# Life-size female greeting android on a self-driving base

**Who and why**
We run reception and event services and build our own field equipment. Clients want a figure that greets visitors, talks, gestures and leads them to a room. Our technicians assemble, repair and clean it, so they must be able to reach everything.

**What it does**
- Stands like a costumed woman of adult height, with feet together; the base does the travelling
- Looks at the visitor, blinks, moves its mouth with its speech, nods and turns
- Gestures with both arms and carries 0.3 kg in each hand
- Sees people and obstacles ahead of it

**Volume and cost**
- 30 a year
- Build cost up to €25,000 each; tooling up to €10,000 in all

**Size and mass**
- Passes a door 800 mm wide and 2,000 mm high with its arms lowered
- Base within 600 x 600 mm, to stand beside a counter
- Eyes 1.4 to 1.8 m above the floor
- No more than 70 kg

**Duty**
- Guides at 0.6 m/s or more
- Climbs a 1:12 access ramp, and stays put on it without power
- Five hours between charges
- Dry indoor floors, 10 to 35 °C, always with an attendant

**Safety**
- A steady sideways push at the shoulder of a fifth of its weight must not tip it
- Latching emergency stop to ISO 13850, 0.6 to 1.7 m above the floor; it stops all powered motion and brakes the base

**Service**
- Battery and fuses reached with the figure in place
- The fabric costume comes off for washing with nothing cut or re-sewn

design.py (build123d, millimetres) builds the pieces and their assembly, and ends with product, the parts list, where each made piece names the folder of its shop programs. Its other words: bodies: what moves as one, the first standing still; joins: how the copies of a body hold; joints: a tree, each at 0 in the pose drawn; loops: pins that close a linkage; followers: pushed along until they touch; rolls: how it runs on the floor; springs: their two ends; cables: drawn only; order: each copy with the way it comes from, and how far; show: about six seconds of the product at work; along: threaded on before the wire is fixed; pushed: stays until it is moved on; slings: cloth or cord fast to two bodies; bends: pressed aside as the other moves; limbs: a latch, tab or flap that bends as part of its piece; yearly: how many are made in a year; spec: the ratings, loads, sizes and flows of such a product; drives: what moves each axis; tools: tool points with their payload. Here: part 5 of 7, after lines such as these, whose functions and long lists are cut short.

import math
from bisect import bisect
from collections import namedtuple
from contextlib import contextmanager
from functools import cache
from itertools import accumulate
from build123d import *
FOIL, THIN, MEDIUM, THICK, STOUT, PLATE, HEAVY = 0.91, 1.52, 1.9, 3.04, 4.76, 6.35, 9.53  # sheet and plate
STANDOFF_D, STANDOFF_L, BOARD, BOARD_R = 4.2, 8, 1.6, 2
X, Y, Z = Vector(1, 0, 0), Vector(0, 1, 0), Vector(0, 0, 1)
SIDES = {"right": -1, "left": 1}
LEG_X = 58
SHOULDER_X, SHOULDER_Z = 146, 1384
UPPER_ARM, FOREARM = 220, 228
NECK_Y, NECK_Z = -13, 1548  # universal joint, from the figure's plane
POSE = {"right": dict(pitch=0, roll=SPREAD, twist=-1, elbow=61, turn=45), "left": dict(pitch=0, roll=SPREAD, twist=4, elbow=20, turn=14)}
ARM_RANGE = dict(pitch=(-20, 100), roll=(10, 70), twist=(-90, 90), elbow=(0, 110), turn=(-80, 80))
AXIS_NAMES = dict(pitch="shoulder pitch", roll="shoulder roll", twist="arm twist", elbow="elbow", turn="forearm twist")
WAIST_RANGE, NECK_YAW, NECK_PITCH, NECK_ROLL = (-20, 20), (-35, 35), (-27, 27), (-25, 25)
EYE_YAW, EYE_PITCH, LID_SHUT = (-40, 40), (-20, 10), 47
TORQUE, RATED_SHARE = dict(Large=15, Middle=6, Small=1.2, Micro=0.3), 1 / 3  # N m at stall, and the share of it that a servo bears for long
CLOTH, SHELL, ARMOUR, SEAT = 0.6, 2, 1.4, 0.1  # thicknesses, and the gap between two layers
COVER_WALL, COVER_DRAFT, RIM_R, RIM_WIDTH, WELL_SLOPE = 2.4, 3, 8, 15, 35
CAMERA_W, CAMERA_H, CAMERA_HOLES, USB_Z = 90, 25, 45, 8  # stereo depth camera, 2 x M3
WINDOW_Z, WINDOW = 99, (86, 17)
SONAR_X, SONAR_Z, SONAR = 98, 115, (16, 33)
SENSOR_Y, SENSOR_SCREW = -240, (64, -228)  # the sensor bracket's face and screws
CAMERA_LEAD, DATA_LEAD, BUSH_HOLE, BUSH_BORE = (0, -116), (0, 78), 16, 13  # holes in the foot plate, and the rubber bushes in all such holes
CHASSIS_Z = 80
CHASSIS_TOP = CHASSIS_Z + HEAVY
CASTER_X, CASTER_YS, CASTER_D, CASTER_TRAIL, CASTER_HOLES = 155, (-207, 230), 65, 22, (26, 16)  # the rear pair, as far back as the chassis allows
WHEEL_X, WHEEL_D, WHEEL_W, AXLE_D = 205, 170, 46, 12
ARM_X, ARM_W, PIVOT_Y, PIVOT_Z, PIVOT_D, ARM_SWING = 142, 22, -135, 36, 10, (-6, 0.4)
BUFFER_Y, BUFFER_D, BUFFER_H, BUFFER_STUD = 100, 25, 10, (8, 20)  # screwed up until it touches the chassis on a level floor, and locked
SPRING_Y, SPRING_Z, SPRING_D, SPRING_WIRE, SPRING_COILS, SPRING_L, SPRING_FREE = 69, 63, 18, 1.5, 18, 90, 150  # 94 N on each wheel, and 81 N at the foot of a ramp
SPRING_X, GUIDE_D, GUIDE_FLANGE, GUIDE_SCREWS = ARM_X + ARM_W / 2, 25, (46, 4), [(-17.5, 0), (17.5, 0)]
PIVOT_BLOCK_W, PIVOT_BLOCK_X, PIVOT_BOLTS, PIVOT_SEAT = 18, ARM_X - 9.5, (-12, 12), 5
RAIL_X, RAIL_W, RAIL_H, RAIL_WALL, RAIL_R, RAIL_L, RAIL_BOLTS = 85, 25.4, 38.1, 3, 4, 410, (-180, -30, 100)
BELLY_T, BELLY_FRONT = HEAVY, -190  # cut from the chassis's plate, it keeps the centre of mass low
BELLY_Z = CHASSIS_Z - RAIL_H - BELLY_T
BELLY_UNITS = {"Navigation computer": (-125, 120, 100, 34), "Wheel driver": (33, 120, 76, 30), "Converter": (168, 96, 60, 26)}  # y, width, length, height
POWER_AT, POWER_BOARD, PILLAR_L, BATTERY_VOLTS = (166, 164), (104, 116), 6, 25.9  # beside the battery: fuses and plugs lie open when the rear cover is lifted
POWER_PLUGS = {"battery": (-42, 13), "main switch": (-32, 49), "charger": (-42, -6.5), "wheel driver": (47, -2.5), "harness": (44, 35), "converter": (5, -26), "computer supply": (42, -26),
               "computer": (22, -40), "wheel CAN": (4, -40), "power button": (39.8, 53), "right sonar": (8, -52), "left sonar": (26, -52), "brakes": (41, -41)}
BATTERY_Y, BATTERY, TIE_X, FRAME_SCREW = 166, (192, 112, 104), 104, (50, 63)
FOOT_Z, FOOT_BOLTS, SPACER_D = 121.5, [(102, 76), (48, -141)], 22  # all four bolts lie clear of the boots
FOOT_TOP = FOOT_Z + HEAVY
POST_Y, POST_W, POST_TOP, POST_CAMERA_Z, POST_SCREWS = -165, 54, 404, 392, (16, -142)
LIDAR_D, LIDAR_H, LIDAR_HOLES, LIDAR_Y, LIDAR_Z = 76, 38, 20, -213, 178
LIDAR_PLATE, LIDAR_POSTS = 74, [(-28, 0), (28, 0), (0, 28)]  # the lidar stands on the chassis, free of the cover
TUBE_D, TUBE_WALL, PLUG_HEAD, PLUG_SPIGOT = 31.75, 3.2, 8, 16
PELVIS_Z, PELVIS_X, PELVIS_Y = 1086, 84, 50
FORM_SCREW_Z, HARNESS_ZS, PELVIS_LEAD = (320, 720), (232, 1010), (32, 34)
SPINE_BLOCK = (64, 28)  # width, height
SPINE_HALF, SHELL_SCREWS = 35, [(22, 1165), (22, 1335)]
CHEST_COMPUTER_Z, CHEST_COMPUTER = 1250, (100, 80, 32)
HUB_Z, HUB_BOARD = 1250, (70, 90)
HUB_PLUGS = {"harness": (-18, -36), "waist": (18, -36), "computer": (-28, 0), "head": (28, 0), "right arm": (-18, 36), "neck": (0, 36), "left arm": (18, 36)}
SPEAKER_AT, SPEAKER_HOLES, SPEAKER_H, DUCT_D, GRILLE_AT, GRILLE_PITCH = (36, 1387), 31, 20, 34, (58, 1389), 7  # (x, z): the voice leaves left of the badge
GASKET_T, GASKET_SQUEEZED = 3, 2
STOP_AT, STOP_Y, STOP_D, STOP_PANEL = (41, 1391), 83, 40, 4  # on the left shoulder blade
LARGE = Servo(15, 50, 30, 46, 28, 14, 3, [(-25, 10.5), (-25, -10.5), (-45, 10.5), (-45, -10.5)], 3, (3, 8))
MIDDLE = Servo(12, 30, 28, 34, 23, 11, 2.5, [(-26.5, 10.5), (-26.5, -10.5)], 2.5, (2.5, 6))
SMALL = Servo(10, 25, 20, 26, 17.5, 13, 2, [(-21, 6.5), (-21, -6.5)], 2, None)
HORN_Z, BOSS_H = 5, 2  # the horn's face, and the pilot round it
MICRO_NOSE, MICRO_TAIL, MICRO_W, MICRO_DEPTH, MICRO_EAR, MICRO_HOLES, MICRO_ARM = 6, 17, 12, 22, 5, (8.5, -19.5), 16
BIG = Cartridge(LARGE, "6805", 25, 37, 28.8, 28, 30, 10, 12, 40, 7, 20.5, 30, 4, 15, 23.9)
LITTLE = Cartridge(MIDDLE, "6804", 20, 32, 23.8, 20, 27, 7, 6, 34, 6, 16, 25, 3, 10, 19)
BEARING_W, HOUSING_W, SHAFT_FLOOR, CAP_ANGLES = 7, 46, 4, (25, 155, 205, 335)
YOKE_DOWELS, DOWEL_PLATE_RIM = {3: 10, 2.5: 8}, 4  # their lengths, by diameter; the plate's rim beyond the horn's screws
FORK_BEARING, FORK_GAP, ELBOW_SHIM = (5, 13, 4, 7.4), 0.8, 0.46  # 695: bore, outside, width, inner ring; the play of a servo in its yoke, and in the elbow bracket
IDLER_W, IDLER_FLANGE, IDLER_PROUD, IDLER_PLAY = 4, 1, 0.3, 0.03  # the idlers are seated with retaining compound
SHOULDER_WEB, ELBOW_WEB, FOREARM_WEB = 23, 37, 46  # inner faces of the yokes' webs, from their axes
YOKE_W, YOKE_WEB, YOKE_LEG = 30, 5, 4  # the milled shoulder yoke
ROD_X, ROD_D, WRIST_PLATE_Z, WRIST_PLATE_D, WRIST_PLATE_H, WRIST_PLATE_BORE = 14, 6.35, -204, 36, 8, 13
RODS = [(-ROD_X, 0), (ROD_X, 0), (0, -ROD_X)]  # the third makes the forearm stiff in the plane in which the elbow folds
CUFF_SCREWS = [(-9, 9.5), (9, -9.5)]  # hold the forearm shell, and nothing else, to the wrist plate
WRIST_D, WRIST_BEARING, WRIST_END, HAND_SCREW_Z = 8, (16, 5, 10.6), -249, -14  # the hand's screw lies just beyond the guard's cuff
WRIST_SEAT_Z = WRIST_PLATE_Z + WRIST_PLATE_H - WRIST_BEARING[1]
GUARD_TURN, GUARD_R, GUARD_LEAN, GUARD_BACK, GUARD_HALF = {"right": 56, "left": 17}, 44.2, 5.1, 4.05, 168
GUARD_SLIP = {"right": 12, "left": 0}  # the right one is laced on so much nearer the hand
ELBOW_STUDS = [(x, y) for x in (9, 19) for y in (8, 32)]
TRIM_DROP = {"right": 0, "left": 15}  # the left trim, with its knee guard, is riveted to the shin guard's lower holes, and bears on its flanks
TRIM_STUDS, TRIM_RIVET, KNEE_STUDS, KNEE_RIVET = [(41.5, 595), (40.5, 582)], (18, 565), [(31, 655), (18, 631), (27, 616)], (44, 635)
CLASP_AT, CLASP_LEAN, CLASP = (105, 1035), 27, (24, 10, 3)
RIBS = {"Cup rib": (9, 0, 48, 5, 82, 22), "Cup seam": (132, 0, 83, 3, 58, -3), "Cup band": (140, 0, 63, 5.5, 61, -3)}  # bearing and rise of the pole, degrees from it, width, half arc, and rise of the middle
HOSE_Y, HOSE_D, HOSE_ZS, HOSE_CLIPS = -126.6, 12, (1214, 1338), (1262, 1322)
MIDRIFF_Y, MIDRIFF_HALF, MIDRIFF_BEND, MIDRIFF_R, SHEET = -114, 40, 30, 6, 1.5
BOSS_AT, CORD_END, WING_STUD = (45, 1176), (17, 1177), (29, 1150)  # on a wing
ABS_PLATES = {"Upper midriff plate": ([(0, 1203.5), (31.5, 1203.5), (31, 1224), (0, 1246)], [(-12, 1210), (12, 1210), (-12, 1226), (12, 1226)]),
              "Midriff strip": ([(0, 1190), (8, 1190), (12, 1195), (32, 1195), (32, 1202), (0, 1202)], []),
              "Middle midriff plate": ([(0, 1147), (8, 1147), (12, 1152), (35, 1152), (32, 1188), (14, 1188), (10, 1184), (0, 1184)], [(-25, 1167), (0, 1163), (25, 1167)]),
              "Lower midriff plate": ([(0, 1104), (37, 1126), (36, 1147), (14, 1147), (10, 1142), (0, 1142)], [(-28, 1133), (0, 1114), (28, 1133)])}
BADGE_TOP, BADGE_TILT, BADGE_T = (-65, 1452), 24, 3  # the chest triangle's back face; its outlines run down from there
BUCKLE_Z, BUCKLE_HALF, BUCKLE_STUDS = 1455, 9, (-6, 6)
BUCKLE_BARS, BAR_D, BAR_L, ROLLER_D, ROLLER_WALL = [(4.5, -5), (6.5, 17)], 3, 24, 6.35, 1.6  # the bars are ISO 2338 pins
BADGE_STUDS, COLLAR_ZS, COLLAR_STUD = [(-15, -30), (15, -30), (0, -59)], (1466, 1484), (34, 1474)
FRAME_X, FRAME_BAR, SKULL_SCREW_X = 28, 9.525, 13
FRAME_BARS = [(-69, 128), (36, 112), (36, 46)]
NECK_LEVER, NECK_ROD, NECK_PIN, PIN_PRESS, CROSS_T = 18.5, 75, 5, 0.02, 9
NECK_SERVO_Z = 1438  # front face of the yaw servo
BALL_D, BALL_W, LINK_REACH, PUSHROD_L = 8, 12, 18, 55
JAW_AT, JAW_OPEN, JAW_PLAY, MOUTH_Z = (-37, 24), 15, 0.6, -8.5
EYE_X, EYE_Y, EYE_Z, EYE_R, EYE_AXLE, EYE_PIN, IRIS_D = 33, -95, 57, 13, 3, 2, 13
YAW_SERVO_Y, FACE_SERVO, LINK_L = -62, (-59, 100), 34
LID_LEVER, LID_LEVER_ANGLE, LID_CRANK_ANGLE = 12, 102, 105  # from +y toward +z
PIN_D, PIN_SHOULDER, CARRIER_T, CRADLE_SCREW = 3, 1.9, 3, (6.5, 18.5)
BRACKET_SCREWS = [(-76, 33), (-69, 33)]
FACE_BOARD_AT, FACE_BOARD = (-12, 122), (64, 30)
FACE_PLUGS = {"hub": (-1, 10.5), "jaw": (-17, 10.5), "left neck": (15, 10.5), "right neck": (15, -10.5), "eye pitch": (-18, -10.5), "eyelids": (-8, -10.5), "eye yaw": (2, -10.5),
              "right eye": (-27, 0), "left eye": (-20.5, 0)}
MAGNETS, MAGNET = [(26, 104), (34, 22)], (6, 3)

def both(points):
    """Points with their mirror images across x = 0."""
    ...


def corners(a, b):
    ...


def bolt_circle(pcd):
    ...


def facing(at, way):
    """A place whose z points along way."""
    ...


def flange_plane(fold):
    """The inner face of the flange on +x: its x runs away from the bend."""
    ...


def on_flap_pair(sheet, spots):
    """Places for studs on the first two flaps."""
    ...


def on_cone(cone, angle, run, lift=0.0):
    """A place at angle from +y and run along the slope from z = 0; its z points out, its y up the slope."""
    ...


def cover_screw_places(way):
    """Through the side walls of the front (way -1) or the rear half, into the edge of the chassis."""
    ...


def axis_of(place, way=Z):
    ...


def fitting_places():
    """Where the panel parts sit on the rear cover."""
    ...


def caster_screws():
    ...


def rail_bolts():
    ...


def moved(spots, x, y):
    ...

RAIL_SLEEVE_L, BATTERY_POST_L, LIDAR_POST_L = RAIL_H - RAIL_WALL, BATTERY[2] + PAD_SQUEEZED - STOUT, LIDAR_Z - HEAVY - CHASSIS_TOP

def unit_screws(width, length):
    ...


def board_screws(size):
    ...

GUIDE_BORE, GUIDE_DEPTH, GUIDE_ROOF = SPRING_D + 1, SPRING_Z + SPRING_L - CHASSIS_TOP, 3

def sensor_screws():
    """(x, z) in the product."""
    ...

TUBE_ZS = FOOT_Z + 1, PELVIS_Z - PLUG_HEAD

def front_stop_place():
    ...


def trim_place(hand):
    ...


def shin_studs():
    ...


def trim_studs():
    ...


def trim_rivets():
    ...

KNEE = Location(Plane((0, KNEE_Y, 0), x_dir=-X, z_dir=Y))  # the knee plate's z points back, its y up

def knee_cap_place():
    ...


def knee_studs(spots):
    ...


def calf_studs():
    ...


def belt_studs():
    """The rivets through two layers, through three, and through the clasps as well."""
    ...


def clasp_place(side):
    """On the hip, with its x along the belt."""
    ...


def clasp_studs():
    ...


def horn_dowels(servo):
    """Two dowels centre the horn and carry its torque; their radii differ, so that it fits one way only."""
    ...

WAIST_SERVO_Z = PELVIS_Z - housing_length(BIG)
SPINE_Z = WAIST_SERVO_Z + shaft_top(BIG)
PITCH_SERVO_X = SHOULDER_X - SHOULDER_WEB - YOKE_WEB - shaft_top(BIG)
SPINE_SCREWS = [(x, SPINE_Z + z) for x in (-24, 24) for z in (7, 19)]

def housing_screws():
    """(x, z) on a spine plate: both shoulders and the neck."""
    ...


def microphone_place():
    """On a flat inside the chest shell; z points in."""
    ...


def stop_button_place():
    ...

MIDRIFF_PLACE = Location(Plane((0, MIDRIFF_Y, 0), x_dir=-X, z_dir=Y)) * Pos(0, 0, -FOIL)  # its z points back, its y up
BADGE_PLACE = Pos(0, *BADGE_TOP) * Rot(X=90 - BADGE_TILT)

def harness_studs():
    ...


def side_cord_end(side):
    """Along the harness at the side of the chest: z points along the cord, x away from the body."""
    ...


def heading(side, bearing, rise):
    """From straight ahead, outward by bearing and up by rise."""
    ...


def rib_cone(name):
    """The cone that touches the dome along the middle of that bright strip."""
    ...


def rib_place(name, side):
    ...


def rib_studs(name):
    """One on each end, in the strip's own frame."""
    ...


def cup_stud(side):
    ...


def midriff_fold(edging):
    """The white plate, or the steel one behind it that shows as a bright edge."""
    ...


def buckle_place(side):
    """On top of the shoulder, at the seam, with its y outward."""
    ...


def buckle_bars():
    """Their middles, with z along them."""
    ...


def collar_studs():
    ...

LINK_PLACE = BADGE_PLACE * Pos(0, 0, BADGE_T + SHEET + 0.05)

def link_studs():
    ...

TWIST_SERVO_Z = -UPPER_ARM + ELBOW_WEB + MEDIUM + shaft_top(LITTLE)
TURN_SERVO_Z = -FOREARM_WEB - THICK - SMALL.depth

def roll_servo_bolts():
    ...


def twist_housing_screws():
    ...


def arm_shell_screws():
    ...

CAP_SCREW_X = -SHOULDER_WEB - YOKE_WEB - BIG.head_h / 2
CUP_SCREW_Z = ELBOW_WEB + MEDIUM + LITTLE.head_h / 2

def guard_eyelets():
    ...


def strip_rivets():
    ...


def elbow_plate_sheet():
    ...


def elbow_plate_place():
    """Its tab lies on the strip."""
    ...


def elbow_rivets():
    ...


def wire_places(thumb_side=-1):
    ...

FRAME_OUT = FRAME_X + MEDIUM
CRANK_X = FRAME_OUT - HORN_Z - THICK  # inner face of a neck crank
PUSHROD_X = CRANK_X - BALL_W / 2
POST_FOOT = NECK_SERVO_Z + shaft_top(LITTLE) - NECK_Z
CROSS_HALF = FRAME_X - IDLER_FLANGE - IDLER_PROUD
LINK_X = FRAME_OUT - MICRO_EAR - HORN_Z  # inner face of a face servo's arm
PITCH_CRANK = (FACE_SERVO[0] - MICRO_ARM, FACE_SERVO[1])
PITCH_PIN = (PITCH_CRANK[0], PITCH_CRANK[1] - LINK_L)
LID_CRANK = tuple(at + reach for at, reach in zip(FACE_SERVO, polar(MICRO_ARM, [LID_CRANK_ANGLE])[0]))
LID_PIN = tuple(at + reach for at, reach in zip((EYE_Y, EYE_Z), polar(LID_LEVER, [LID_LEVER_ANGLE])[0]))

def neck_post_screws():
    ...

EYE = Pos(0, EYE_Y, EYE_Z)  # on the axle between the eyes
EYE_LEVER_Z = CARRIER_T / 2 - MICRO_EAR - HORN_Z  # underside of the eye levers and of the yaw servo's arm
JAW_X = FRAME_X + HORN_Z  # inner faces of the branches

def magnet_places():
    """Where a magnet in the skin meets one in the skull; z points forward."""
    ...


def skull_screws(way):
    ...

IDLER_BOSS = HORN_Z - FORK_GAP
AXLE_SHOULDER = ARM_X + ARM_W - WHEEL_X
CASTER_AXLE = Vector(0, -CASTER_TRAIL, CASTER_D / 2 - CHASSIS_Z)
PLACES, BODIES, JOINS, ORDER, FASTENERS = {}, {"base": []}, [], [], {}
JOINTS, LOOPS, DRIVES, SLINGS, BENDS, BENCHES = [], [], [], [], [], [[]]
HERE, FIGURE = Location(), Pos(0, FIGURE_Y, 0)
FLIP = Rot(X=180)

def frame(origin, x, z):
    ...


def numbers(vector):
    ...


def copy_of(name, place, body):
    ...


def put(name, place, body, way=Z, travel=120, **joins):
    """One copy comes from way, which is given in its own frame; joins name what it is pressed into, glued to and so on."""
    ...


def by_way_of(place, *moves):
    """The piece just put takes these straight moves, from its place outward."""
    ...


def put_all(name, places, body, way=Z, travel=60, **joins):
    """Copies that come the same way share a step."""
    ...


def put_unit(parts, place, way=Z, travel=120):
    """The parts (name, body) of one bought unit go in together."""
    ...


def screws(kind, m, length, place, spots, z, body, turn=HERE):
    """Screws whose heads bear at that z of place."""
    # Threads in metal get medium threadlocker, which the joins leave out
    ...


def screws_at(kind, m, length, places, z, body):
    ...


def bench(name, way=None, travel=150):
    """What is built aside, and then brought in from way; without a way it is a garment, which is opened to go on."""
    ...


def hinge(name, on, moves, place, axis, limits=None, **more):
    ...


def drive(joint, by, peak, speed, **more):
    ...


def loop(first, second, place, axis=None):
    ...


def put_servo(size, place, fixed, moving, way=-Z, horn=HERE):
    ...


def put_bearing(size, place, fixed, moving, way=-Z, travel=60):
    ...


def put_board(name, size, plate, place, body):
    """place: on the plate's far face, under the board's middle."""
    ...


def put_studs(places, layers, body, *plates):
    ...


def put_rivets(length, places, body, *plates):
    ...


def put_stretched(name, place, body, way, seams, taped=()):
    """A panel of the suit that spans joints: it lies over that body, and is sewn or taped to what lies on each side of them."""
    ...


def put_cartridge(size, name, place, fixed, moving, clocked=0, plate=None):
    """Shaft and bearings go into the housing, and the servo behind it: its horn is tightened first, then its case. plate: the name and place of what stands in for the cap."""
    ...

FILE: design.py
# ---------------------------------------------------------------- base
def build_suspension(hand, side):
    arm, wheel = f"{hand} swing arm", f"{hand} wheel"
    hub, pivot = frame((side * WHEEL_X, 0, WHEEL_D / 2), Z, X * side), facing((side * (ARM_X + ARM_W), PIVOT_Y, PIVOT_Z), X * side)
    foot, seat = Pos(side * PIVOT_BLOCK_X, PIVOT_Y), Pos(side * SPRING_X, SPRING_Y)
    put("Pivot block", foot * Pos(0, 0, PIVOT_Z) * Rot(Z=90 - 90 * side), "base", -Z)
    screws("Cap", 6, 25, foot, [(0, y) for y in PIVOT_BOLTS], CHASSIS_TOP, "base")
    with bench(arm, -Z):
        lever = put("Swing arm", Pos(side * SPRING_X - ARM_W / 2, 0, 0), arm)
        put("Pivot bush", pivot, arm, travel=40, press=lever)
        stator, rotor, _ = put_unit([("Hub motor stator", arm), ("Hub motor rotor", wheel), ("Tyre", wheel)], hub)
        put("Axle nut", hub * Pos(0, 0, AXLE_SHOULDER - ARM_W) * FLIP, arm, travel=20)
        put("Set screw", Pos(side * SPRING_X, 0, WHEEL_D / 2 + AXLE_D / 2 - 1 + 8), arm, travel=25)
        screws("Cap", 8, 12, seat, [(0, 0)], SPRING_Z, arm)  # its head centres the spring
        with bench(f"{hand} buffer", Z, 30):
            buffer = put("Buffer", Pos(side * SPRING_X, BUFFER_Y, CHASSIS_Z - BUFFER_H), arm)
            put("Buffer nut", Pos(side * SPRING_X, BUFFER_Y, SPRING_Z), arm, -Z, 20)
    by_way_of(HERE, Y * 14, -Z * 150)
    put("Swing arm pivot", pivot * Pos(0, 0, 2.5), "base", travel=50)
    put("Wheel spring", seat * Pos(0, 0, SPRING_Z), "base")
    put("Spring guide", seat * Pos(0, 0, SPRING_Z + SPRING_L + GUIDE_ROOF) * FLIP, "base", -Z)
    screws("Cap", 4, 12, seat, GUIDE_SCREWS, CHASSIS_TOP + GUIDE_FLANGE[1], "base")
    hinge(arm, "base", arm, Pos(pivot.position), X, ARM_SWING)
    BENDS.append([buffer, "Chassis-1"])
    hinge(wheel, arm, wheel, Pos(hub.position), X)
    drive(wheel, [stator, rotor], 12, 480, rated=6, brake=True)


def build_sensors():
    with bench("sensors", Z):
        put("Sensor bracket", frame((0, SENSOR_Y, CHASSIS_TOP), -Y, Z), "base")
        place = frame((0, SENSOR_Y, WINDOW_Z), X, -Y)
        camera, _ = put_unit([("Depth camera", "base"), ("Depth camera glass", "base")], place)
        put("Camera plug", place * Pos(0, 0, 2 * USB_Z) * FLIP, "base", X, 20, press=camera)
        put_all("Ultrasonic sensor", [frame((side * SONAR_X, SENSOR_Y, SONAR_Z), Z, -Y) for side in (-1, 1)], "base")
        screws_at("Button", 3, 6, [facing((x, SENSOR_Y, z), Y) for x, z in sensor_screws()], MEDIUM, "base")
    screws("Button", 4, 10, HERE, both([SENSOR_SCREW]), CHASSIS_TOP + MEDIUM, "base")
    stand = Pos(0, LIDAR_Y)
    put_all("Lidar post", [stand * Pos(x, y, CHASSIS_TOP) for x, y in LIDAR_POSTS], "base")
    with bench("lidar", Z):
        plate = put("Lidar plate", stand * Pos(0, 0, LIDAR_Z - HEAVY), "base")
        put("Lidar pedestal", stand, "base", glue=plate)
        put("Lidar", stand * Pos(0, 0, LIDAR_Z), "base")
        screws("Button", 3, 14, stand, corners(LIDAR_HOLES, LIDAR_HOLES), LIDAR_Z - HEAVY, "base", FLIP)
    screws("Cap", 5, 95, stand, LIDAR_POSTS, CHASSIS_Z, "base", FLIP)

def build_base():
    put("Chassis", Pos(0, 0, CHASSIS_Z), "base")
    build_sensors()
    with bench("belly", -Z):
        put("Belly plate", Pos(0, 0, BELLY_Z), "base")
        for name, (y, width, length, _) in BELLY_UNITS.items():
            put(name, Pos(0, y, BELLY_Z + BELLY_T), "base")
            screws("Button", 3, 14, Pos(0, y, 0), unit_screws(width, length), BELLY_Z, "base", FLIP)
        put_all("Rail sleeve", [Pos(x, y, BELLY_Z + BELLY_T) for x, y in rail_bolts()], "base")
        put_all("Rail", [Pos(side * RAIL_X, 0, CHASSIS_Z - RAIL_H / 2) for side in (-1, 1)], "base")
    screws("Cap", 6, 55, HERE, rail_bolts(), BELLY_Z, "base", FLIP)
    for n, (x, y) in enumerate(((side * CASTER_X, y) for y in CASTER_YS for side in (-1, 1)), 1):
        place, axle = Pos(x, y, CHASSIS_Z), Pos(CASTER_AXLE) * Rot(Y=90)
        put_unit([("Caster plate", "base"), ("Caster fork", f"caster {n}"), ("Caster axle", f"caster {n}", axle), ("Caster wheel", f"caster wheel {n}", axle)], place, -Z)
        hinge(f"caster {n}", "base", f"caster {n}", place, Z)
        hinge(f"caster wheel {n}", f"caster {n}", f"caster wheel {n}", place * axle, Z)
    screws("Button", 6, 12, HERE, caster_screws(), CHASSIS_Z - 2.5, "base", FLIP)
    for hand, side in SIDES.items():
        build_suspension(hand, side)
    put("Battery frame", Pos(0, BATTERY_Y, CHASSIS_TOP), "base")
    screws("Button", 4, 12, Pos(0, BATTERY_Y), corners(*FRAME_SCREW), CHASSIS_TOP + STOUT, "base")
    put("Battery", Pos(0, BATTERY_Y, CHASSIS_TOP), "base", travel=150)
    put_all("Battery post", [Pos(x, y, CHASSIS_TOP + STOUT) for x, y in both([(TIE_X, BATTERY_Y)])], "base", travel=120)
    bar = Pos(0, BATTERY_Y, CHASSIS_TOP + STOUT + BATTERY_POST_L)
    with bench("battery bar", Z):
        strap = put("Battery bar", bar, "base")
        put("Battery pad", bar * FLIP, "base", travel=20, glue=strap)
    screws("Cap", 5, 120, bar, both([(TIE_X, 0)]), STOUT, "base")
    power = Pos(*POWER_AT, CHASSIS_TOP)
    put_all("Board pillar", [power * Pos(x, y) for x, y in board_screws(POWER_BOARD)], "base", travel=12)
    put("Power board", power * Pos(0, 0, PILLAR_L), "base")
    screws("Button", 3, 6, power, board_screws(POWER_BOARD), PILLAR_L + BOARD, "base")


def build_covers():
    put("Front cover", HERE, "base")
    by_way_of(HERE, Z * 62, -Y * 300)
    with bench("rear cover", Z, 200):
        cover, places = put("Rear cover", HERE, "base"), fitting_places()
        put("Blanking plug", places.pop("Blanking plug"), "base", travel=10, press=cover)
        for name, place in places.items():
            put(name, place, "base", travel=40)
            put("Antenna nut" if name == "Antenna" else "Panel nut", place * Pos(0, 0, -COVER_WALL) * FLIP, "base", travel=32)
    by_way_of(HERE, Z * 140, Y * 300)
    screws_at("Button", 4, 12, cover_screw_places(-1) + cover_screw_places(1), 0.02, "base")
    put("Harness plug", fitting_places()["Harness socket"], "base", travel=12)


def build_camera_post():
    with bench("camera post", Z, 100):
        put("Camera post", frame((0, POST_Y, FOOT_TOP), -Y, Z), "base")
        place = frame((0, POST_Y, POST_CAMERA_Z), X, -Y)
        camera, _ = put_unit([("Depth camera", "base"), ("Depth camera glass", "base")], place)
        screws("Button", 3, 8, place, both([(CAMERA_HOLES / 2, 0)]), -STOUT, "base", FLIP)
        put("Camera plug", place, "base", X, 20, press=camera)
    screws("Cap", 5, 12, HERE, both([POST_SCREWS]), FOOT_TOP + STOUT, "base")


# ---------------------------------------------------------------- legs and waist
LEGS = {hand: FIGURE * Pos(side * LEG_X, 0, 0) for hand, side in SIDES.items()}
WAIST = FIGURE * frame((0, 0, WAIST_SERVO_Z), -Y, Z)


def build_legs():
    put_all("Foot spacer", [Pos(x, y, CHASSIS_TOP) for x, y in both(FOOT_BOLTS)], "base")
    with bench("leg frame", Z):
        foot = put("Foot plate", Pos(0, 0, FOOT_Z), "base")
        posts = [put("Leg post", leg, "base", weld=foot) for leg in LEGS.values()]
        for leg, post in zip(LEGS.values(), posts):
            put("Post plug", leg * Pos(0, 0, TUBE_ZS[1] - PLUG_SPIGOT), "base", weld=post)
    screws("Cap", 8, 50, HERE, both(FOOT_BOLTS), FOOT_TOP, "base")
    put_all("Long cable bush", [Pos(*at, FOOT_TOP) for at in (CAMERA_LEAD, DATA_LEAD)], "base", travel=15, press=foot)
    for (hand, leg), post in zip(LEGS.items(), posts):
        put("Boot", leg, "base", travel=1000, glue=foot)
        put("Shin form", leg, "base", travel=900)
        put(f"{hand.title()} thigh form", FIGURE, "base", travel=550)
        screws_at("Button", 3, 5, [leg * facing((0, TUBE_D / 2 + 0.05, z), Y) for z in FORM_SCREW_Z], SHELL, "base")
        put_all("Short cable bush", [leg * facing((0, TUBE_D / 2, z), Y) for z in HARNESS_ZS], "base", travel=40, press=post)
    with bench("waist", Z):
        motor = put_cartridge(BIG, "waist", WAIST, "base", "torso", plate=("Pelvis plate", FIGURE * Pos(0, 0, PELVIS_Z)))
    screws("Cap", 10, 25, FIGURE, both([(LEG_X, 0)]), PELVIS_Z + PLATE, "base")
    put_all("Short cable bush", [FIGURE * Pos(x, y, PELVIS_Z + PLATE) for x, y in both([PELVIS_LEAD])], "base", travel=10, press="Pelvis plate-1")
    hinge("waist", "base", "torso", WAIST, Z, WAIST_RANGE)
    drive("waist", motor, TORQUE["Large"], 30)


def close_hips():
    with bench("right hip", -X, 160):
        put("Right hip shell", FIGURE, "base")
        put("Stop button", FIGURE * front_stop_place(), "base", travel=40)
        put("Panel nut", FIGURE * front_stop_place() * Pos(0, 0, -STOP_PANEL) * FLIP, "base", travel=60)
    put("Left hip shell", FIGURE, "base", X, 160)
    for side in SIDES.values():
        screws_at("Button", 3, 8, [FIGURE * facing((side * PELVIS_X, y, PELVIS_Z + PLATE / 2), X * side) for y in (-22, 22)], SHELL, "base")


# The suit is a top and a pair of leggings of stretch knit, both sewn inside out on the bench. The panels' allowances are turned in, and not drawn
# Patches of peelable costume tape, 0.1 thick, keep it from creeping on the shells and hold the armour on it; there are none round the armpits and elbows.
# The leggings open from waist to ankle along both outer seams, and come out between the posts. The top opens down the whole back, and is drawn forward off
# the raised arms with its armour on, once each hand is off (one screw). That bares every shell screw, and no seam is cut
def sew_leggings():
    with bench("leggings"):
        fronts, backs = [], []
        for hand, side in SIDES.items():
            fronts.append(put(f"{hand.title()} legging front", FIGURE, "base", -Y, glue=f"{hand.title()} hip shell-1", sew=fronts[:1]))
            fastener = put("Leg zip", FIGURE * Rot(Z=90 - 90 * side), "base", Y * side, sew=fronts[-1])
            backs.append(put(f"{hand.title()} legging back", FIGURE, "base", Y, 150, sew=[fronts[-1], fastener, *backs[:1]]))


def dress_legs():
    for hand, leg in LEGS.items():
        front, back = (f"{hand.title()} legging {half}-1" for half in ("front", "back"))
        with bench(f"{hand} leg guard", -Y):
            guard, at = put("Shin guard", leg, "base"), leg * trim_place(hand)
            trim = put("Shin trim", at, "base", -Y)
            put_rivets(8 if TRIM_DROP[hand] else 6, [at * place for place in trim_rivets()], "base", trim, guard)
            put_studs([at * place for place in trim_studs()], 1, "base", trim)
            knee = put("Knee plate", at * KNEE, "base", -Z)
            put_rivets(7, [at * place for place in knee_studs([KNEE_RIVET])], "base", knee, trim)
            put_studs([at * place for place in knee_studs(KNEE_STUDS)], 1, "base", knee)
            put("Knee cap", at * knee_cap_place(), "base", -Z, glue=knee)  # solvent cement
        JOINS.append([guard, front, "glue"])
        calf = put("Calf guard", leg, "base", Y, 80, glue=back)
        put_studs([leg * place for place in calf_studs()], 1, "base", calf)
        put_studs([leg * place for place in shin_studs()], 1, "base", guard)
    with bench("belt", -Y):
        belt, groin, face = (put(name, FIGURE, "base", -Y) for name in ("Belt front", "Groin plate", "Groin face"))
        for length, places, plates in zip((6, 8), belt_studs(), ([groin, belt], [face, groin, belt])):
            put_rivets(length, [FIGURE * place for place in places], "base", *plates)
        for side in (-1, 1):
            clasp = put("Belt clasp", FIGURE * clasp_place(side), "base", travel=20)
            put_rivets(12, [FIGURE * clasp_place(side) * Pos(x, y, CLASP[2]) for x, y in clasp_studs()], "base", clasp, face, groin, belt)
    JOINS.extend([belt, f"{hand.title()} legging front-1", "glue"] for hand in SIDES)
    put("Belt back", FIGURE, "base", Y, glue=[f"{hand.title()} legging back-1" for hand in SIDES])


# ---------------------------------------------------------------- torso
NECK = FIGURE * Pos(0, 0, NECK_SERVO_Z)
SHOULDERS = {hand: FIGURE * frame((side * PITCH_SERVO_X, 0, SHOULDER_Z), Z, X * side) for hand, side in SIDES.items()}
SPINE_FRONT, SPINE_REAR = FIGURE * frame((0, -HOUSING_W / 2, 0), X, -Y), FIGURE * frame((0, HOUSING_W / 2, 0), -X, Y)
MOTORS, ARM_SHELLS, CUFFS = {}, {}, {}


def build_torso():
    put("Spine block", FIGURE * Pos(0, 0, SPINE_Z), "torso")
    screws("Cap", BIG.screw, 35, FIGURE, bolt_circle(BIG.pcd), SPINE_Z + SPINE_BLOCK[1], "torso")
    with bench("rear spine plate", Y):
        put("Rear spine plate", SPINE_REAR, "torso")
        put("Chest computer", SPINE_REAR * Pos(0, CHEST_COMPUTER_Z, THICK), "torso")
        screws("Button", 3, 8, SPINE_REAR * Pos(0, CHEST_COMPUTER_Z), unit_screws(*CHEST_COMPUTER[:2]), 0, "torso", FLIP)
    screws("Button", 5, 12, SPINE_REAR, SPINE_SCREWS, THICK, "torso")
    for hand, place in SHOULDERS.items():
        with bench(f"{hand} shoulder drive", -Y):
            MOTORS[f"{hand} pitch"] = put_cartridge(BIG, f"{hand} shoulder", place, "torso", f"{hand} shoulder")
    with bench("neck drive", -Y):
        MOTORS["neck yaw"] = put_cartridge(LITTLE, "neck", NECK, "torso", "neck", 45)
    screws("Button", 3, 8, SPINE_REAR, housing_screws(), THICK, "torso")
    with bench("front spine plate", -Y):
        plate = put("Front spine plate", SPINE_FRONT, "torso")
        put_board("Hub board", HUB_BOARD, plate, SPINE_FRONT * Pos(0, HUB_Z), "torso")
        voice = SPINE_FRONT * Pos(*SPEAKER_AT, THICK)
        speaker = put("Speaker", voice, "torso")
        screws("Button", 3, 5, voice, both([(SPEAKER_HOLES, 0)]), 2, "torso")
        put("Speaker gasket", voice * Pos(0, 0, SPEAKER_H), "torso", travel=10, glue=speaker)
    screws("Button", 5, 12, SPINE_FRONT, SPINE_SCREWS, THICK, "torso")
    screws("Button", 3, 8, SPINE_FRONT, housing_screws(), THICK, "torso")


def close_torso():
    with bench("chest shell", -Y):
        chest = put("Chest shell", FIGURE, "torso")
        gasket = put("Microphone gasket", FIGURE * microphone_place(), "torso", travel=20, glue=chest)
        put("Microphone", FIGURE * microphone_place() * Pos(0, 0, GASKET_T), "torso", travel=20, glue=gasket)
    with bench("back shell", Y):
        rear = put("Back shell", FIGURE, "torso")
        put("Stop button", FIGURE * stop_button_place(), "torso", travel=40)
        put("Panel nut", FIGURE * stop_button_place() * Pos(0, 0, -STOP_PANEL) * FLIP, "torso", travel=60)
    for plate in (SPINE_FRONT, SPINE_REAR):
        screws("Button", 3, 5, plate, both(SHELL_SCREWS), THICK + SHELL, "torso")
    put("Neck tube", FIGURE, "torso", glue=[chest, rear])  # on the same tape


def sew_sleeve(hand, front, back):
    """From the cuff to the armhole. The sleeve is taped at its lower edge only, so that it stretches with the gusset."""
    side, (shoulder, upper, _, fore, _), (*shells, forearm) = SIDES[hand], arm_frames(hand), ARM_SHELLS[hand]
    sleeves, cuffs = [], CUFFS.setdefault(hand, [])
    with bench(f"{hand} sleeve", X * side):
        for shell, turn in zip(shells, (180, 0)):
            sleeves.append(put("Sleeve", upper * Rot(Z=turn), f"{hand} upper arm", -Y, 60, glue=shell, sew=sleeves[:1]))
        for half, way in (("outer", side), ("inner", -side)):
            cuffs.append(put("Forearm sleeve", fore * Rot(Z=90 * way), f"{hand} forearm", -Y, 60, glue=forearm, sew=cuffs[:1]))
            put_stretched(f"{hand.title()} {half} elbow panel", fore, f"{hand} elbow", X * way, [*sleeves, cuffs[-1]])
        for half, way, sleeve in zip(("Outer", "Inner"), (1, -1), sleeves):
            put_stretched(f"{half} shoulder panel", shoulder, f"{hand} shoulder", Y * way, [back if way == side else front, sleeve])


def sew_top():
    """The waist band hangs from the bodice in front. Its rear half is a flap, sewn on at the left side only, which is laid round the back and taped."""
    hips = [f"{hand.title()} hip shell-1" for hand in SIDES]
    with bench("top"):
        front = put("Bodice front", FIGURE, "torso", glue="Chest shell-1")
        backs = {hand: put(f"{hand.title()} bodice back", FIGURE, "torso", Y, 150, sew=front) for hand in SIDES}
        put("Zip", FIGURE, "torso", -Y, 30, sew=list(backs.values()))
        band = put_stretched("Waist panel front", FIGURE, "torso", -Y, [front], hips)
        put_stretched("Waist panel back", FIGURE, "torso", Y, [band], ["Back shell-1", *hips])
        for hand, back in backs.items():
            sew_sleeve(hand, front, back)


def dress_torso():
    front, back = "Bodice front-1", [f"{hand.title()} bodice back-1" for hand in SIDES]
    collar = put("Collar", FIGURE, "torso", -Y, glue=front)
    put("Collar back", FIGURE, "torso", Y, glue=back)
    put_all("Collar spike", [FIGURE * place for place in collar_studs()], "torso", travel=12, glue=collar)
    harness = put("Chest harness", FIGURE, "torso", -Y, 150, glue=front)
    put("Harness back", FIGURE, "torso", Y, glue=back)
    put_studs([FIGURE * place for place in harness_studs()], 1, "torso", harness)
    for side in (-1, 1):
        put("Cord end", FIGURE * side_cord_end(side), "torso", X, 20, glue=harness)
    for hand, side in SIDES.items():
        with bench(f"{hand} cup", heading(side, 30, 0)):
            cup = put(f"{hand.title()} cup", FIGURE, "torso", glue=harness)
            put(f"{hand.title()} cup edging", FIGURE, "torso", -heading(side, 16, 6), glue=cup)
            put_studs([FIGURE * cup_stud(side)], 1, "torso", cup)
            for name in RIBS:
                place = FIGURE * rib_place(name, side)
                rib = put(name, place, "torso", axis_of(on_cone(rib_cone(name), 0, 0)), 20, glue=cup)
                put_studs([min((place * stud for stud in rib_studs(name)), key=lambda stud: stud.position.Z)], 0, "torso", rib)
        place = FIGURE * buckle_place(side)
        with bench(f"{hand} buckle", axis_of(place), 40):
            buckle = put("Shoulder buckle", place, "torso")
            put_studs([place * Pos(0, y, THIN) for y in BUCKLE_STUDS], 1, "torso", buckle)
            for bar in buckle_bars():
                put("Buckle roller", place * bar, "torso", axis_of(bar.inverse()), 20)
                put("Buckle bar", place * bar * Pos(0, 0, -BAR_L / 2), "torso", travel=25, press=buckle)
        JOINS.append([buckle, front, "glue"])
    spacer, *clips = (put(name, FIGURE, "torso", -Y, glue=harness) for name in ("Midriff spacer", "Lower hose clip", "Upper hose clip"))
    with bench("midriff", -Y):
        edging = put("Midriff edging", FIGURE * MIDRIFF_PLACE, "torso")
        plate = put("Midriff plate", FIGURE * MIDRIFF_PLACE * Pos(0, 0, -SHEET), "torso", -Z, glue=edging)
        outward = FIGURE * MIDRIFF_PLACE * Pos(0, 0, -SHEET) * Rot(Y=180)
        for name, (_, spots) in ABS_PLATES.items():
            overlay = put(name, outward, "torso", glue=[] if spots else plate)
            put_studs([outward * Pos(x, z, SHEET) for x, z in spots], 2, "torso", overlay, plate)
        for side in (-1, 1):
            put("Midriff boss", wing(side) * Pos(side * BOSS_AT[0], BOSS_AT[1]), "torso", glue=plate)
            put_studs([wing(side) * Pos(side * WING_STUD[0], WING_STUD[1], SEAT)], 0, "torso", plate)
            put("Cord end", cord_end(side), "torso", axis_of(cord_end(side).inverse(), axis_of(wing(side))), glue=plate)
    JOINS.append([edging, spacer, "glue"])
    put("Hose", FIGURE * Pos(0, HOSE_Y, HOSE_ZS[0]), "torso", -Y, glue=clips)
    with bench("badge", -Y):
        badge = put("Chest badge", FIGURE, "torso")
        face = put("Badge face", FIGURE * BADGE_PLACE * Pos(0, 0, BADGE_T), "torso", glue=badge)
        core = put("Badge core", FIGURE * BADGE_PLACE * Pos(0, 0, BADGE_T + SHEET), "torso")
        put_studs([FIGURE * BADGE_PLACE * Pos(x, y, BADGE_T + 2 * SHEET) for x, y in BADGE_STUDS], 2, "torso", core, face)
    JOINS.append([badge, front, "glue"])
    link = put("Collar link", FIGURE * LINK_PLACE, "torso", glue=face)
    put_studs([FIGURE * place for place in link_studs()], 1, "torso", link)


def wing(side):
    """The outer face of a midriff wing, from its bend: x to the robot's left, y up."""
    plane = flange_plane(midriff_fold(False)).offset(-SHEET)
    at = FIGURE * MIDRIFF_PLACE * Pos(0, 0, -SHEET) * Pos(-side * plane.origin.X, 0, plane.origin.Z)
    return Pos(at.position) * Rot(Z=side * MIDRIFF_BEND) * Rot(X=90)


def cord_end(side):
    return wing(side) * Pos(side * CORD_END[0], CORD_END[1], 3.55) * Rot(Z=side * 40) * Rot(X=-90)


# ---------------------------------------------------------------- arms
ROLL_SERVO, TWIST_SERVO = frame((0, LARGE.depth / 2, 0), Z, Y), frame((0, 0, TWIST_SERVO_Z), X, -Z)
ELBOW_SERVO, TURN_SERVO = frame((MIDDLE.depth / 2, 0, 0), -Z, X), frame((0, 0, TURN_SERVO_Z), -Y, -Z)


def arm_frames(hand):
    """Shoulder, upper arm, elbow, forearm and hand."""
    side, pose = SIDES[hand], POSE[hand]
    about = 90 - 90 * side
    shoulder = FIGURE * Pos(side * SHOULDER_X, 0, SHOULDER_Z) * Rot(X=-pose["pitch"]) * Rot(Z=about)
    upper = shoulder * Rot(Y=-pose["roll"])
    elbow = upper * Rot(Z=about + side * pose["twist"]) * Pos(0, 0, -UPPER_ARM)
    fore = elbow * Rot(X=-pose["elbow"])
    return shoulder, upper, elbow, fore, fore * Pos(0, 0, -FOREARM) * Rot(Z=-side * pose["turn"])


def guard_frame(hand):
    return arm_frames(hand)[3] * Rot(Z=-SIDES[hand] * GUARD_TURN[hand]) * Pos(0, GUARD_BACK + GUARD_SLIP[hand] * math.tan(math.radians(GUARD_LEAN)), -GUARD_SLIP[hand])


def put_yoke_pivot(servo, yoke, leg, place, fixed, moving, horn):
    """A dowel plate and four screws hang the horn in its yoke. The idler then goes in from outside, up to the servo's boss, and is bonded where it stops: the legs are not sprung.
    With these screws, the plate and the idler's screw out, the servo slides out of the yoke as it came in, and the idler stays."""
    name, d, top = "Shoulder dowel plate" if servo is LARGE else "Elbow dowel plate", servo.dowel[0], HORN_Z + leg + MEDIUM
    with bench(f"dowels of the {moving}", axis_of(place), 12):
        plate = put(name, place * horn * Pos(0, 0, top - MEDIUM), moving)
        put_all(f"Dowel {d}x{YOKE_DOWELS[d]}", [place * horn * Pos(x, y, top - YOKE_DOWELS[d]) for x, y in horn_dowels(servo)], moving, -Z, 12, press=plate)
    screws(*(("Button", servo.screw, 10) if servo is LARGE else ("Cap", servo.screw, 8)), place * horn, bolt_circle(servo.pcd), top, moving)
    outside = -servo.depth - IDLER_BOSS - FORK_BEARING[2]
    JOINS.append([put_bearing("695", place * Pos(0, 0, outside), moving, fixed, travel=10)[0], yoke, "glue"])
    screws("Button", 5, 10, place, [(0, 0)], outside, fixed, FLIP)


def build_arm(hand):
    side, pose = SIDES[hand], POSE[hand]
    shoulder, upper, elbow, fore, palm = arm_frames(hand)
    bodies = [f"{hand} {link}" for link in ("shoulder", "upper arm", "elbow", "forearm", "hand")]
    at_shoulder, at_upper, at_elbow, at_fore, at_hand = bodies
    yoke = shoulder * frame((-SHOULDER_WEB - YOKE_WEB, 0, 0), Y, X)
    upper_fork = put("Shoulder yoke", yoke, at_shoulder)
    screws("Button", BIG.screw, 12, yoke, bolt_circle(BIG.pcd), YOKE_WEB, at_shoulder)

    roll, bend = upper * ROLL_SERVO, elbow * ELBOW_SERVO
    roll_horn, bend_horn = Rot(Z=pose["roll"]), Rot(Z=-pose["elbow"])
    plates = [upper * frame((0, way * HOUSING_W / 2, 0), X * -way, Y * way) for way in (1, -1)]
    with bench(f"{hand} upper arm", X * side):
        MOTORS[f"{hand} twist"] = put_cartridge(LITTLE, f"{hand} twist", upper * TWIST_SERVO, at_upper, at_elbow, side * (90 - pose["twist"]))
        for plate in plates:
            put("Arm plate", plate, at_upper)
            screws("Button", 3, 8, plate, twist_housing_screws(), THICK, at_upper)
        MOTORS[f"{hand} roll"] = put_servo("Large", roll, at_upper, at_shoulder, X, roll_horn)
        screws("Cap", 3, 55, plates[0], roll_servo_bolts(), THICK, at_upper)
        put_all("Nut M3", [plates[1] * Pos(x, z, THICK) for x, z in roll_servo_bolts()], at_upper, travel=10)
        bracket = elbow * frame((0, 0, ELBOW_WEB + MEDIUM), X, -Z)
        put("Elbow bracket", bracket * Pos(-ELBOW_SHIM / 2, 0), at_elbow)
        screws("Button", LITTLE.screw, 8, bracket, bolt_circle(LITTLE.pcd), MEDIUM, at_elbow)
        MOTORS[f"{hand} elbow"] = put_servo("Middle", bend, at_elbow, at_fore, X, bend_horn)
        put("Elbow shim", bend * Pos(0, 0, -MIDDLE.depth - ELBOW_SHIM), at_elbow, Y, 40)
        screws("Cap", MIDDLE.bolt, 45, bend, MIDDLE.holes, MEDIUM, at_elbow)
        put_all("Nut M2.5", [bend * Pos(x, y, -MIDDLE.depth - ELBOW_SHIM - MEDIUM) * FLIP for x, y in MIDDLE.holes], at_elbow, travel=10)
    put_yoke_pivot(LARGE, upper_fork, YOKE_LEG, roll, at_upper, at_shoulder, roll_horn)

    turn, spin = fore * TURN_SERVO, Rot(Z=side * pose["turn"])
    spindle = palm * Pos(0, 0, FOREARM + WRIST_END) * Rot(Z=90 + 90 * side)
    with bench(f"{hand} forearm", axis_of(fore, -Z)):
        lower_fork = put("Forearm yoke", fore * Pos(0, 0, -FOREARM_WEB - THICK), at_fore)
        put_all("Forearm rod", [fore * Pos(x, y, WRIST_PLATE_Z + WRIST_PLATE_H) for x, y in RODS], at_fore, -Z)
        screws("Button", 3, 10, fore, RODS, -FOREARM_WEB, at_fore)
        MOTORS[f"{hand} turn"] = put_servo("Small", turn, at_fore, at_hand, -X, spin)
        screws("Cap", SMALL.bolt, 30, turn, SMALL.holes, 0, at_fore)
        with bench(f"{hand} wrist shaft", axis_of(fore, -Z), 160):  # the bearing is pressed on with the shaft's flange on the anvil, so that no force reaches the servo
            wrist = put("Wrist shaft", spindle, at_hand)
            outer_ring, inner_ring = put_bearing("688", fore * Pos(0, 0, WRIST_SEAT_Z), at_fore, at_hand)
        for hole in bolt_circle(SMALL.pcd):  # these come in from the side, between the rods
            screws("Cap", SMALL.screw, 8, turn * spin, [hole], HORN_Z + 4, at_hand)
            x, y, _ = (fore.inverse() * turn * spin * Pos(*hole)).position
            by_way_of(fore, -Z * 12, Vector(math.copysign(24, x), math.copysign(24, y)))
        end_plate = put("Wrist plate", fore * Pos(0, 0, WRIST_PLATE_Z), at_fore, -Z)
        screws("Button", 3, 14, fore, RODS, WRIST_PLATE_Z, at_fore, FLIP)
        JOINS.extend([[inner_ring, wrist, "press"], [outer_ring, end_plate, "glue"]])
    put_yoke_pivot(MIDDLE, lower_fork, THICK, bend, at_elbow, at_fore, bend_horn)

    places = dict(pitch=(shoulder, X * -side), roll=(upper, -Y), twist=(elbow, Z * side), elbow=(fore, -X), turn=(palm, Z * -side))
    for (axis, (place, way)), on, moves, size, speed in zip(places.items(), ["torso", *bodies], bodies, ("Large", "Large", "Middle", "Middle", "Small"), (60, 60, 90, 90, 120)):
        hinge(f"{hand} {AXIS_NAMES[axis]}", on, moves, place, way, [limit - pose[axis] for limit in ARM_RANGE[axis]])
        drive(f"{hand} {AXIS_NAMES[axis]}", MOTORS[f"{hand} {axis}"], TORQUE[size], speed)


def close_arm(hand):
    shoulder, upper, elbow, fore, _ = arm_frames(hand)
    at_shoulder, at_upper, at_elbow, at_fore = (f"{hand} {link}" for link in ("shoulder", "upper arm", "elbow", "forearm"))
    for name, way in (("Front elbow cup", -Y), ("Rear elbow cup", Y)):
        put(name, elbow, at_elbow)
        by_way_of(elbow, way * 11, way * 34 + Z * (60 if way.Y < 0 else 0))
        screws_at("Button", 3, 8, [elbow * facing(way * (LITTLE.head / 2 + 0.05) + Z * CUP_SCREW_Z, way)], SHELL, at_elbow)
    shells = ARM_SHELLS.setdefault(hand, [])
    for name, turn, way in (("Outer arm shell", Rot(Z=0), Y), ("Inner arm shell", Rot(Z=180), -Y)):
        shells.append(put(name, upper, at_upper, way, 60))
        screws_at("Button", 3, 5, [upper * turn * place for place in arm_shell_screws()], SHELL, at_upper)
    put("Shoulder cap", shoulder, at_shoulder)
    by_way_of(shoulder, Vector(-8, 0, 9.5), Z * 100)
    screws("Cap", 3, 45, shoulder, [(CAP_SCREW_X, 0)], 55 + SHELL, at_shoulder)
    shells.append(put("Forearm shell", fore, at_fore, -Z, 240))
    screws("Button", 3, 8, fore, CUFF_SCREWS, WRIST_PLATE_Z - SHELL, at_fore, FLIP)


def dress_arm(hand):
    side, palm, at_fore, at_hand = SIDES[hand], arm_frames(hand)[4], f"{hand} forearm", f"{hand} hand"
    cuff, tip, core = guard_frame(hand), guard_frame(hand) * elbow_plate_place(), palm * Rot(Z=90 - 90 * side)
    with bench(f"{hand} forearm guard", axis_of(palm, -Z), 300):
        guard = put("Forearm guard", cuff, at_fore, glue=CUFFS[hand][1])  # a strip of tape under the lacing keeps it from turning
        put_all("Eyelet", [cuff * place for place in guard_eyelets()], at_fore, travel=8, stake=guard)
        strip = put("Guard strip", cuff, at_fore, Y, 40)
        put_rivets(5, [cuff * place for place in strip_rivets()], at_fore, strip, guard)
        plate = put("Elbow plate", tip, at_fore, -Z, 40)
        put_rivets(7, [cuff * place for place in elbow_rivets()], at_fore, plate, strip, guard)
        put_studs([tip * place for place in on_flap_pair(elbow_plate_sheet(), ELBOW_STUDS)], 1, at_fore, plate)
    with bench(f"{hand} hand", axis_of(palm, -Z), 60):
        bone = put("Palm core", core, at_hand)
        wires = put_all("Finger wire", [core * place for place in wire_places(-side)], at_hand, travel=40, glue=bone)
        skin_copy = copy_of(f"{hand.title()} hand", palm, at_hand)
        BENCHES[-1].append({"put": [skin_copy], "in_place": "poured"})
        JOINS.extend([skin_copy, insert, "overmould"] for insert in (bone, *wires))
    screws_at("Button", 3, 10, [core * facing((-6.5, 0, HAND_SCREW_Z), -X)], 0, at_hand)


# ---------------------------------------------------------------- head
SKULL = FIGURE * Pos(0, NECK_Y, NECK_Z)
EYES = SKULL * EYE


def put_pivot(place, body):
    """A shoulder screw through a link; place is on the face that it goes into."""
    return put("Link pivot", place * Pos(0, 0, PIN_SHOULDER), body, travel=8)


def put_micro(place, fixed, moving, arm_turn, kind, m, length):
    """The case goes through its window from behind; the arm is put on afterwards."""
    case = put("Micro servo", place, fixed, -Z, 30)
    screws(kind, m, length, place, [(u, 0) for u in MICRO_HOLES], -MICRO_EAR - 1.5, fixed, FLIP)
    return [case, put("Micro servo arm", place * Rot(Z=arm_turn), moving, travel=12)]

def build_eyes():
    with bench("eye mechanism", -Y):
        bracket = put("Eye bracket", SKULL, "head")
        put("Eye cradle", EYES, "eye carrier", Y + Z)
        put("Eyelids", EYES, "eyelids", -Y)
        put_face_link("eyelid link", -1, LID_CRANK, LID_PIN, "eyelid arm", "eyelids")
        put("Eye axle", EYES * facing((-18, 0, 0), X), "head", travel=60, glue=bracket)
        with bench("eye carrier", Y, 60):
            put("Eye carrier", EYES, "eye carrier")
            servo = EYES * frame((0, YAW_SERVO_Y - EYE_Y, CARRIER_T / 2 - MICRO_EAR), -Y, -Z)
            MOTORS["eye yaw"] = put_micro(servo, "eye carrier", "eye yaw arm", 180, "Tapping", 2.2, 6.5)
            for hand, side in SIDES.items():
                eye, body = EYES * Pos(side * EYE_X, 0, 0), f"{hand} eye"
                eyeball = put("Eyeball", eye, body, -Y, 30)
                put("Eye pin", eye * Pos(0, 0, -10), body, travel=30, glue=eyeball)
                put("Eye camera", eye, body, -Y, 20, glue=eyeball)
            put("Eye link", EYES * Pos(0, MICRO_ARM, EYE_LEVER_Z - (PIN_SHOULDER + THIN) / 2), "eye link", -Z, 20)
            pins = {body: EYES * facing((x, y + MICRO_ARM, EYE_LEVER_Z), -Z) for body, x, y in (("right eye", -EYE_X, 0), ("left eye", EYE_X, 0), ("eye yaw arm", 0, YAW_SERVO_Y - EYE_Y))}
            for body, place in pins.items():
                put_pivot(place, body)
        screws("Tapping", 2.2, 9.5, EYES, both([CRADLE_SCREW]), CARRIER_T / 2 + 3, "eye carrier")
    hinge("eye pitch", "head", "eye carrier", EYES, -X, EYE_PITCH)
    hinge("eye yaw", "eye carrier", "right eye", EYES * Pos(-EYE_X, 0, 0), Z, EYE_YAW)
    hinge("left eye", "eye carrier", "left eye", EYES * Pos(EYE_X, 0, 0), Z)
    hinge("eye yaw arm", "eye carrier", "eye yaw arm", servo, Z)
    hinge("eye link", "right eye", "eye link", pins["right eye"], Z)
    hinge("eyelids", "head", "eyelids", EYES, X, (0, LID_SHUT))
    loop("eye link", "left eye", pins["left eye"], Z)
    loop("eye link", "eye yaw arm", pins["eye yaw arm"], Z)


def frame_plate(side):
    return SKULL * frame((FRAME_X if side > 0 else -FRAME_OUT, 0, 0), Y, X)


def build_frame_side(hand, side):
    crank, rod, inward = f"{hand} neck crank", f"{hand} pushrod", X * -side
    plate = put(f"{hand.title()} frame plate", frame_plate(side), "head")
    rings = put_bearing("F623", SKULL * facing((side * FRAME_X, 0, 0), X * side), "head", "neck cross", travel=10)
    JOINS.append([rings[0], plate, "glue"])
    servo = SKULL * frame((side * FRAME_OUT, 0, NECK_ROD), -Z, inward)
    MOTORS[crank] = put_servo("Small", servo, "head", crank)
    screws("Cap", SMALL.bolt, 30, servo, SMALL.holes, -SMALL.depth, "head", FLIP)
    lever = SKULL * frame((side * (CRANK_X + THICK), 0, NECK_ROD), Y, inward)
    put("Neck crank", lever, crank, travel=20)
    screws("Cap", SMALL.screw, 6, lever, bolt_circle(SMALL.pcd), THICK, crank)
    upper, lower = (SKULL * frame((side * PUSHROD_X, NECK_LEVER, z), way, inward) for z, way in ((NECK_ROD, -Z), (0, Z)))
    with bench(rod, inward, 30):
        put("Pushrod", Pos(upper.position - Z * (NECK_ROD - PUSHROD_L) / 2), rod)
        put_unit([("Ball link socket", rod), ("Ball link ball", crank)], upper, -X, 20)
        put_unit([("Ball link socket", rod), ("Ball link ball", "neck")], lower, -X, 20)
    screws("Button", 3, 16, upper, [(0, 0)], BALL_W / 2, crank)
    hinge(crank, "head", crank, lever, Z)
    JOINTS.append({"name": rod, "type": "ball", "on": crank, "moves": rod, "at": numbers(upper.position), "axis": [0, 0, 1], "range": [-35, 35]})
    loop(rod, "neck", lower)
    arm = "eye pitch arm" if side > 0 else "eyelid arm"
    servo = SKULL * frame((side * (FRAME_OUT - MICRO_EAR), *FACE_SERVO), -Z, inward)
    MOTORS[arm] = put_micro(servo, "head", arm, 90 if side > 0 else 90 + LID_CRANK_ANGLE, "Cap", 2, 4)
    hinge(arm, "head", arm, servo, Z)
    if side > 0:
        put_board("Face board", FACE_BOARD, plate, SKULL * frame((FRAME_OUT, *FACE_BOARD_AT), Y, inward), "head")
        JOINS.append([put_bearing("F623", SKULL * facing((FRAME_X, *JAW_AT), X), "head", "jaw", travel=10)[0], plate, "glue"])
    else:
        servo = SKULL * frame((-FRAME_X, *JAW_AT), Y, -X)
        MOTORS["jaw"] = put_servo("Small", servo, "head", "jaw")
        screws("Cap", SMALL.bolt, 30, servo, SMALL.holes, -SMALL.depth, "head", FLIP)


def put_face_link(name, side, crank, pin, arm, lever):
    """The link is hung on its lever; its pivot on the servo's arm follows later."""
    inward, start, end = X * -side, Vector(side * LINK_X, *crank), Vector(side * LINK_X, *pin)
    put(name.capitalize(), SKULL * frame(start + inward * (PIN_SHOULDER - THIN) / 2, end - start, inward), name, -Y, 30)
    put_pivot(SKULL * facing(end + inward * PIN_SHOULDER, -inward), lever)
    hinge(name, lever, name, SKULL * Pos(end), X)
    loop(name, arm, SKULL * Pos(start), X)


def build_head():
    throat = put("Throat skin", SKULL, "torso", travel=60, press="Neck tube-1")
    post = put("Neck post", SKULL, "neck")
    screws("Cap", 3, 12, SKULL, neck_post_screws(), POST_FOOT + 6, "neck")
    put("Neck cross", SKULL, "neck cross", travel=30)
    put("Neck pin", SKULL * facing((0, -12, 0), Y), "neck", -Z, 40, press=post)
    with bench("head frame", Z):
        build_frame_side("left", 1)
        put_all("Frame bar", [SKULL * Pos(0, y, z) for y, z in FRAME_BARS], "head", -X, 70)
        build_eyes()
        with bench("right side of the head", -X):
            build_frame_side("right", -1)
        for side in (-1, 1):
            screws_at("Button", 3, 8, [SKULL * facing((side * FRAME_OUT, *at), X * side) for at in FRAME_BARS], 0, "head")
            screws_at("Tapping", 2.9, 9.5, [SKULL * facing((side * FRAME_OUT, *at), X * side) for at in BRACKET_SCREWS], 0, "head")
        put_face_link("eye pitch link", 1, PITCH_CRANK, PITCH_PIN, "eye pitch arm", "eye carrier")
        for arm, side, crank in (("eye pitch arm", 1, PITCH_CRANK), ("eyelid arm", -1, LID_CRANK)):
            put_pivot(SKULL * facing((side * LINK_X, *crank), X * -side), arm)
        put("Mouth lining", SKULL, "head", -Z, 60, glue="Eye bracket-1")
        put("Jaw", SKULL, "jaw", -Y - Z)
        screws("Cap", SMALL.screw, 8, SKULL * frame((-JAW_X, *JAW_AT), Y, -X), bolt_circle(SMALL.pcd), 4, "jaw")
        screws_at("Button", 3, 14, [SKULL * facing((JAW_X, *JAW_AT), X)], 4, "jaw")
        put("Nut M3", SKULL * facing((CROSS_HALF, *JAW_AT), -X), "jaw", travel=8)
    for side in (-1, 1):
        screws_at("Button", 3, 10, [SKULL * facing((side * CROSS_HALF, 0, 0), X * side)], IDLER_W + 2 * IDLER_PROUD, "neck cross")
        screws_at("Button", 3, 20, [SKULL * facing((side * PUSHROD_X, NECK_LEVER, 0), X * side)], BALL_W / 2, "neck")
    for name, way in (("Skull cap", 1), ("Face plate", -1)):
        plate = put(name, SKULL, "head", Y * way)
        screws_at("Button", 3, 8, [SKULL * place for place in skull_screws(way)], SHELL, "head")
    inner = put_all("Magnet", [SKULL * place * Pos(0, 0, -MAGNET[1]) for place in magnet_places()], "head", travel=25, glue=plate)
    with bench("face", -Y):
        face = put("Face skin", SKULL, "head")
        outer = put_all("Magnet", [SKULL * place for place in magnet_places()], "head", -Z, 20, glue=face)  # set in silicone adhesive
        for hand in SIDES:
            put(f"{hand.title()} eyelashes", SKULL, "head", -Y, 20, glue=face)
    JOINS.extend([a, b, "magnet"] for a, b in zip(inner, outer))
    JOINS.append([throat, face, "glue"])  # silicone adhesive makes them one mask, which is pulled off over the skull
    SLINGS.append([throat, "torso", "head"])
    put("Wig", SKULL, "head", travel=280, glue="Skull cap-1")  # on hook-and-loop tape
    hinge("neck yaw", "torso", "neck", NECK, Z, NECK_YAW)
    hinge("neck roll", "neck", "neck cross", SKULL, Y, NECK_ROLL)
    hinge("neck pitch", "neck cross", "head", SKULL, X, NECK_PITCH)
    hinge("jaw", "head", "jaw", SKULL * Pos(0, *JAW_AT), X, (0, JAW_OPEN))
    drive("neck yaw", MOTORS["neck yaw"], TORQUE["Middle"], 90)
    drive("neck pitch", MOTORS["left neck crank"], 2 * TORQUE["Small"], 60, **{"with": "neck roll"})
    drive("neck roll", MOTORS["right neck crank"], round(2 * TORQUE["Small"] * PUSHROD_X / NECK_LEVER, 1), 60, **{"with": "neck pitch"})
    drive("jaw", MOTORS["jaw"], TORQUE["Small"], 150)
    drive("eye yaw", MOTORS["eye yaw"], TORQUE["Micro"], 300)
    drive("eye pitch", MOTORS["eye pitch arm"], 0.25, 300)  # at the least ratios of their linkages, 0.86 and 0.72
    drive("eyelids", MOTORS["eyelid arm"], 0.2, 300)


def links_from_base(body):
    return sum(1 + links_from_base(joint["on"]) for joint in JOINTS if joint["moves"] == body)


build_base()
build_legs()
build_torso()
close_hips()
for arm_side in SIDES:
    build_arm(arm_side)
    close_arm(arm_side)
close_torso()
sew_leggings()
sew_top()
dress_legs()
dress_torso()
for arm_side in SIDES:
    dress_arm(arm_side)
build_head()
build_camera_post()
build_covers()
ORDER.extend(BENCHES.pop())


# ================================================================ cables
# Supply rails, all from the 25.9 V battery (40 A) by way of the 25 A main fuse and the main switch. Every plug on the power board is of another kind.
#   DRIVE  25.9 V, through two relays in series, the first bridged by a precharge resistor: wheel driver (15 A fuse; a lead to each hub motor, with its Hall sensors and encoder)
#          and the harness (10 A fuse) to the hub board, which feeds the RS-485 bus of waist, arms (5 A fuses, 0.5 mm2 cores to the wrist), neck and jaw; each servo has its own driver and encoder.
#          Above 29.6 V (0.3 either way) a chopper burns braking energy in the dump resistor. The chopper has a 5 A blade fuse of its own, the resistor a 110 C cut-out,
#          and the controller drops both relays if it finds the resistor live below that voltage.
#   BRAKE  25.9 V 0.7 A from DRIVE, by a 1.5 A fuse and a transistor that the controller holds on: a lead to each wheel's brake. Either stop button, the main switch, a flat battery or charging lets the brakes fall in
#   STOP   the loop through both stop buttons, by two cores of the harness, feeds a self-holding relay and through it both drive relays. Only the power button sets it again.
#          Dropped out, the second relay lays DRIVE on the dump resistor: wheels and servos brake as generators, and raised arms sink slowly. The controller reads the latch and DRIVE, and so finds a welded contact.
#   LOGIC  12 V 3.4 A from the converter (5 A blade fuses before and after it): navigation computer (lidar, both depth cameras, antenna), and by a lead of its own the chest computer (speaker, microphone, eye cameras)
#   5 V    0.5 A on the power board: its controller, which also reads both ultrasonic sensors
#   FACE   6 V 2 A on the face board, from DRIVE: the three micro servos
#   CHARGE 28.7 V 4 A, which leaves the pack room for braking, through a 5 A fuse and an ideal diode (0.4 W) that keeps the socket's pins dead; while it is there the controller holds the drives off
CABLES = []
BASE_SOCKET_Z, PLUG_H = BELLY_Z + BELLY_T + 12, STANDOFF_L + BOARD + 10


def power_plug(name):
    """Down into its socket on the power board."""
    (x, y), top = moved([POWER_PLUGS[name]], *POWER_AT)[0], CHASSIS_TOP + PILLAR_L + BOARD
    return (x, y, top + 22), (x, y, top + 10)


def hub_plug(name):
    x, z = HUB_PLUGS[name]
    return x, -HOUSING_W / 2 - PLUG_H, HUB_Z + z


def face_plug(name):
    u, v = FACE_PLUGS[name]
    return FRAME_OUT - PLUG_H + 3, FACE_BOARD_AT[0] + u, FACE_BOARD_AT[1] - v


def on(body, place, *points):
    return [(body, (place * Pos(point)).position) for point in points]
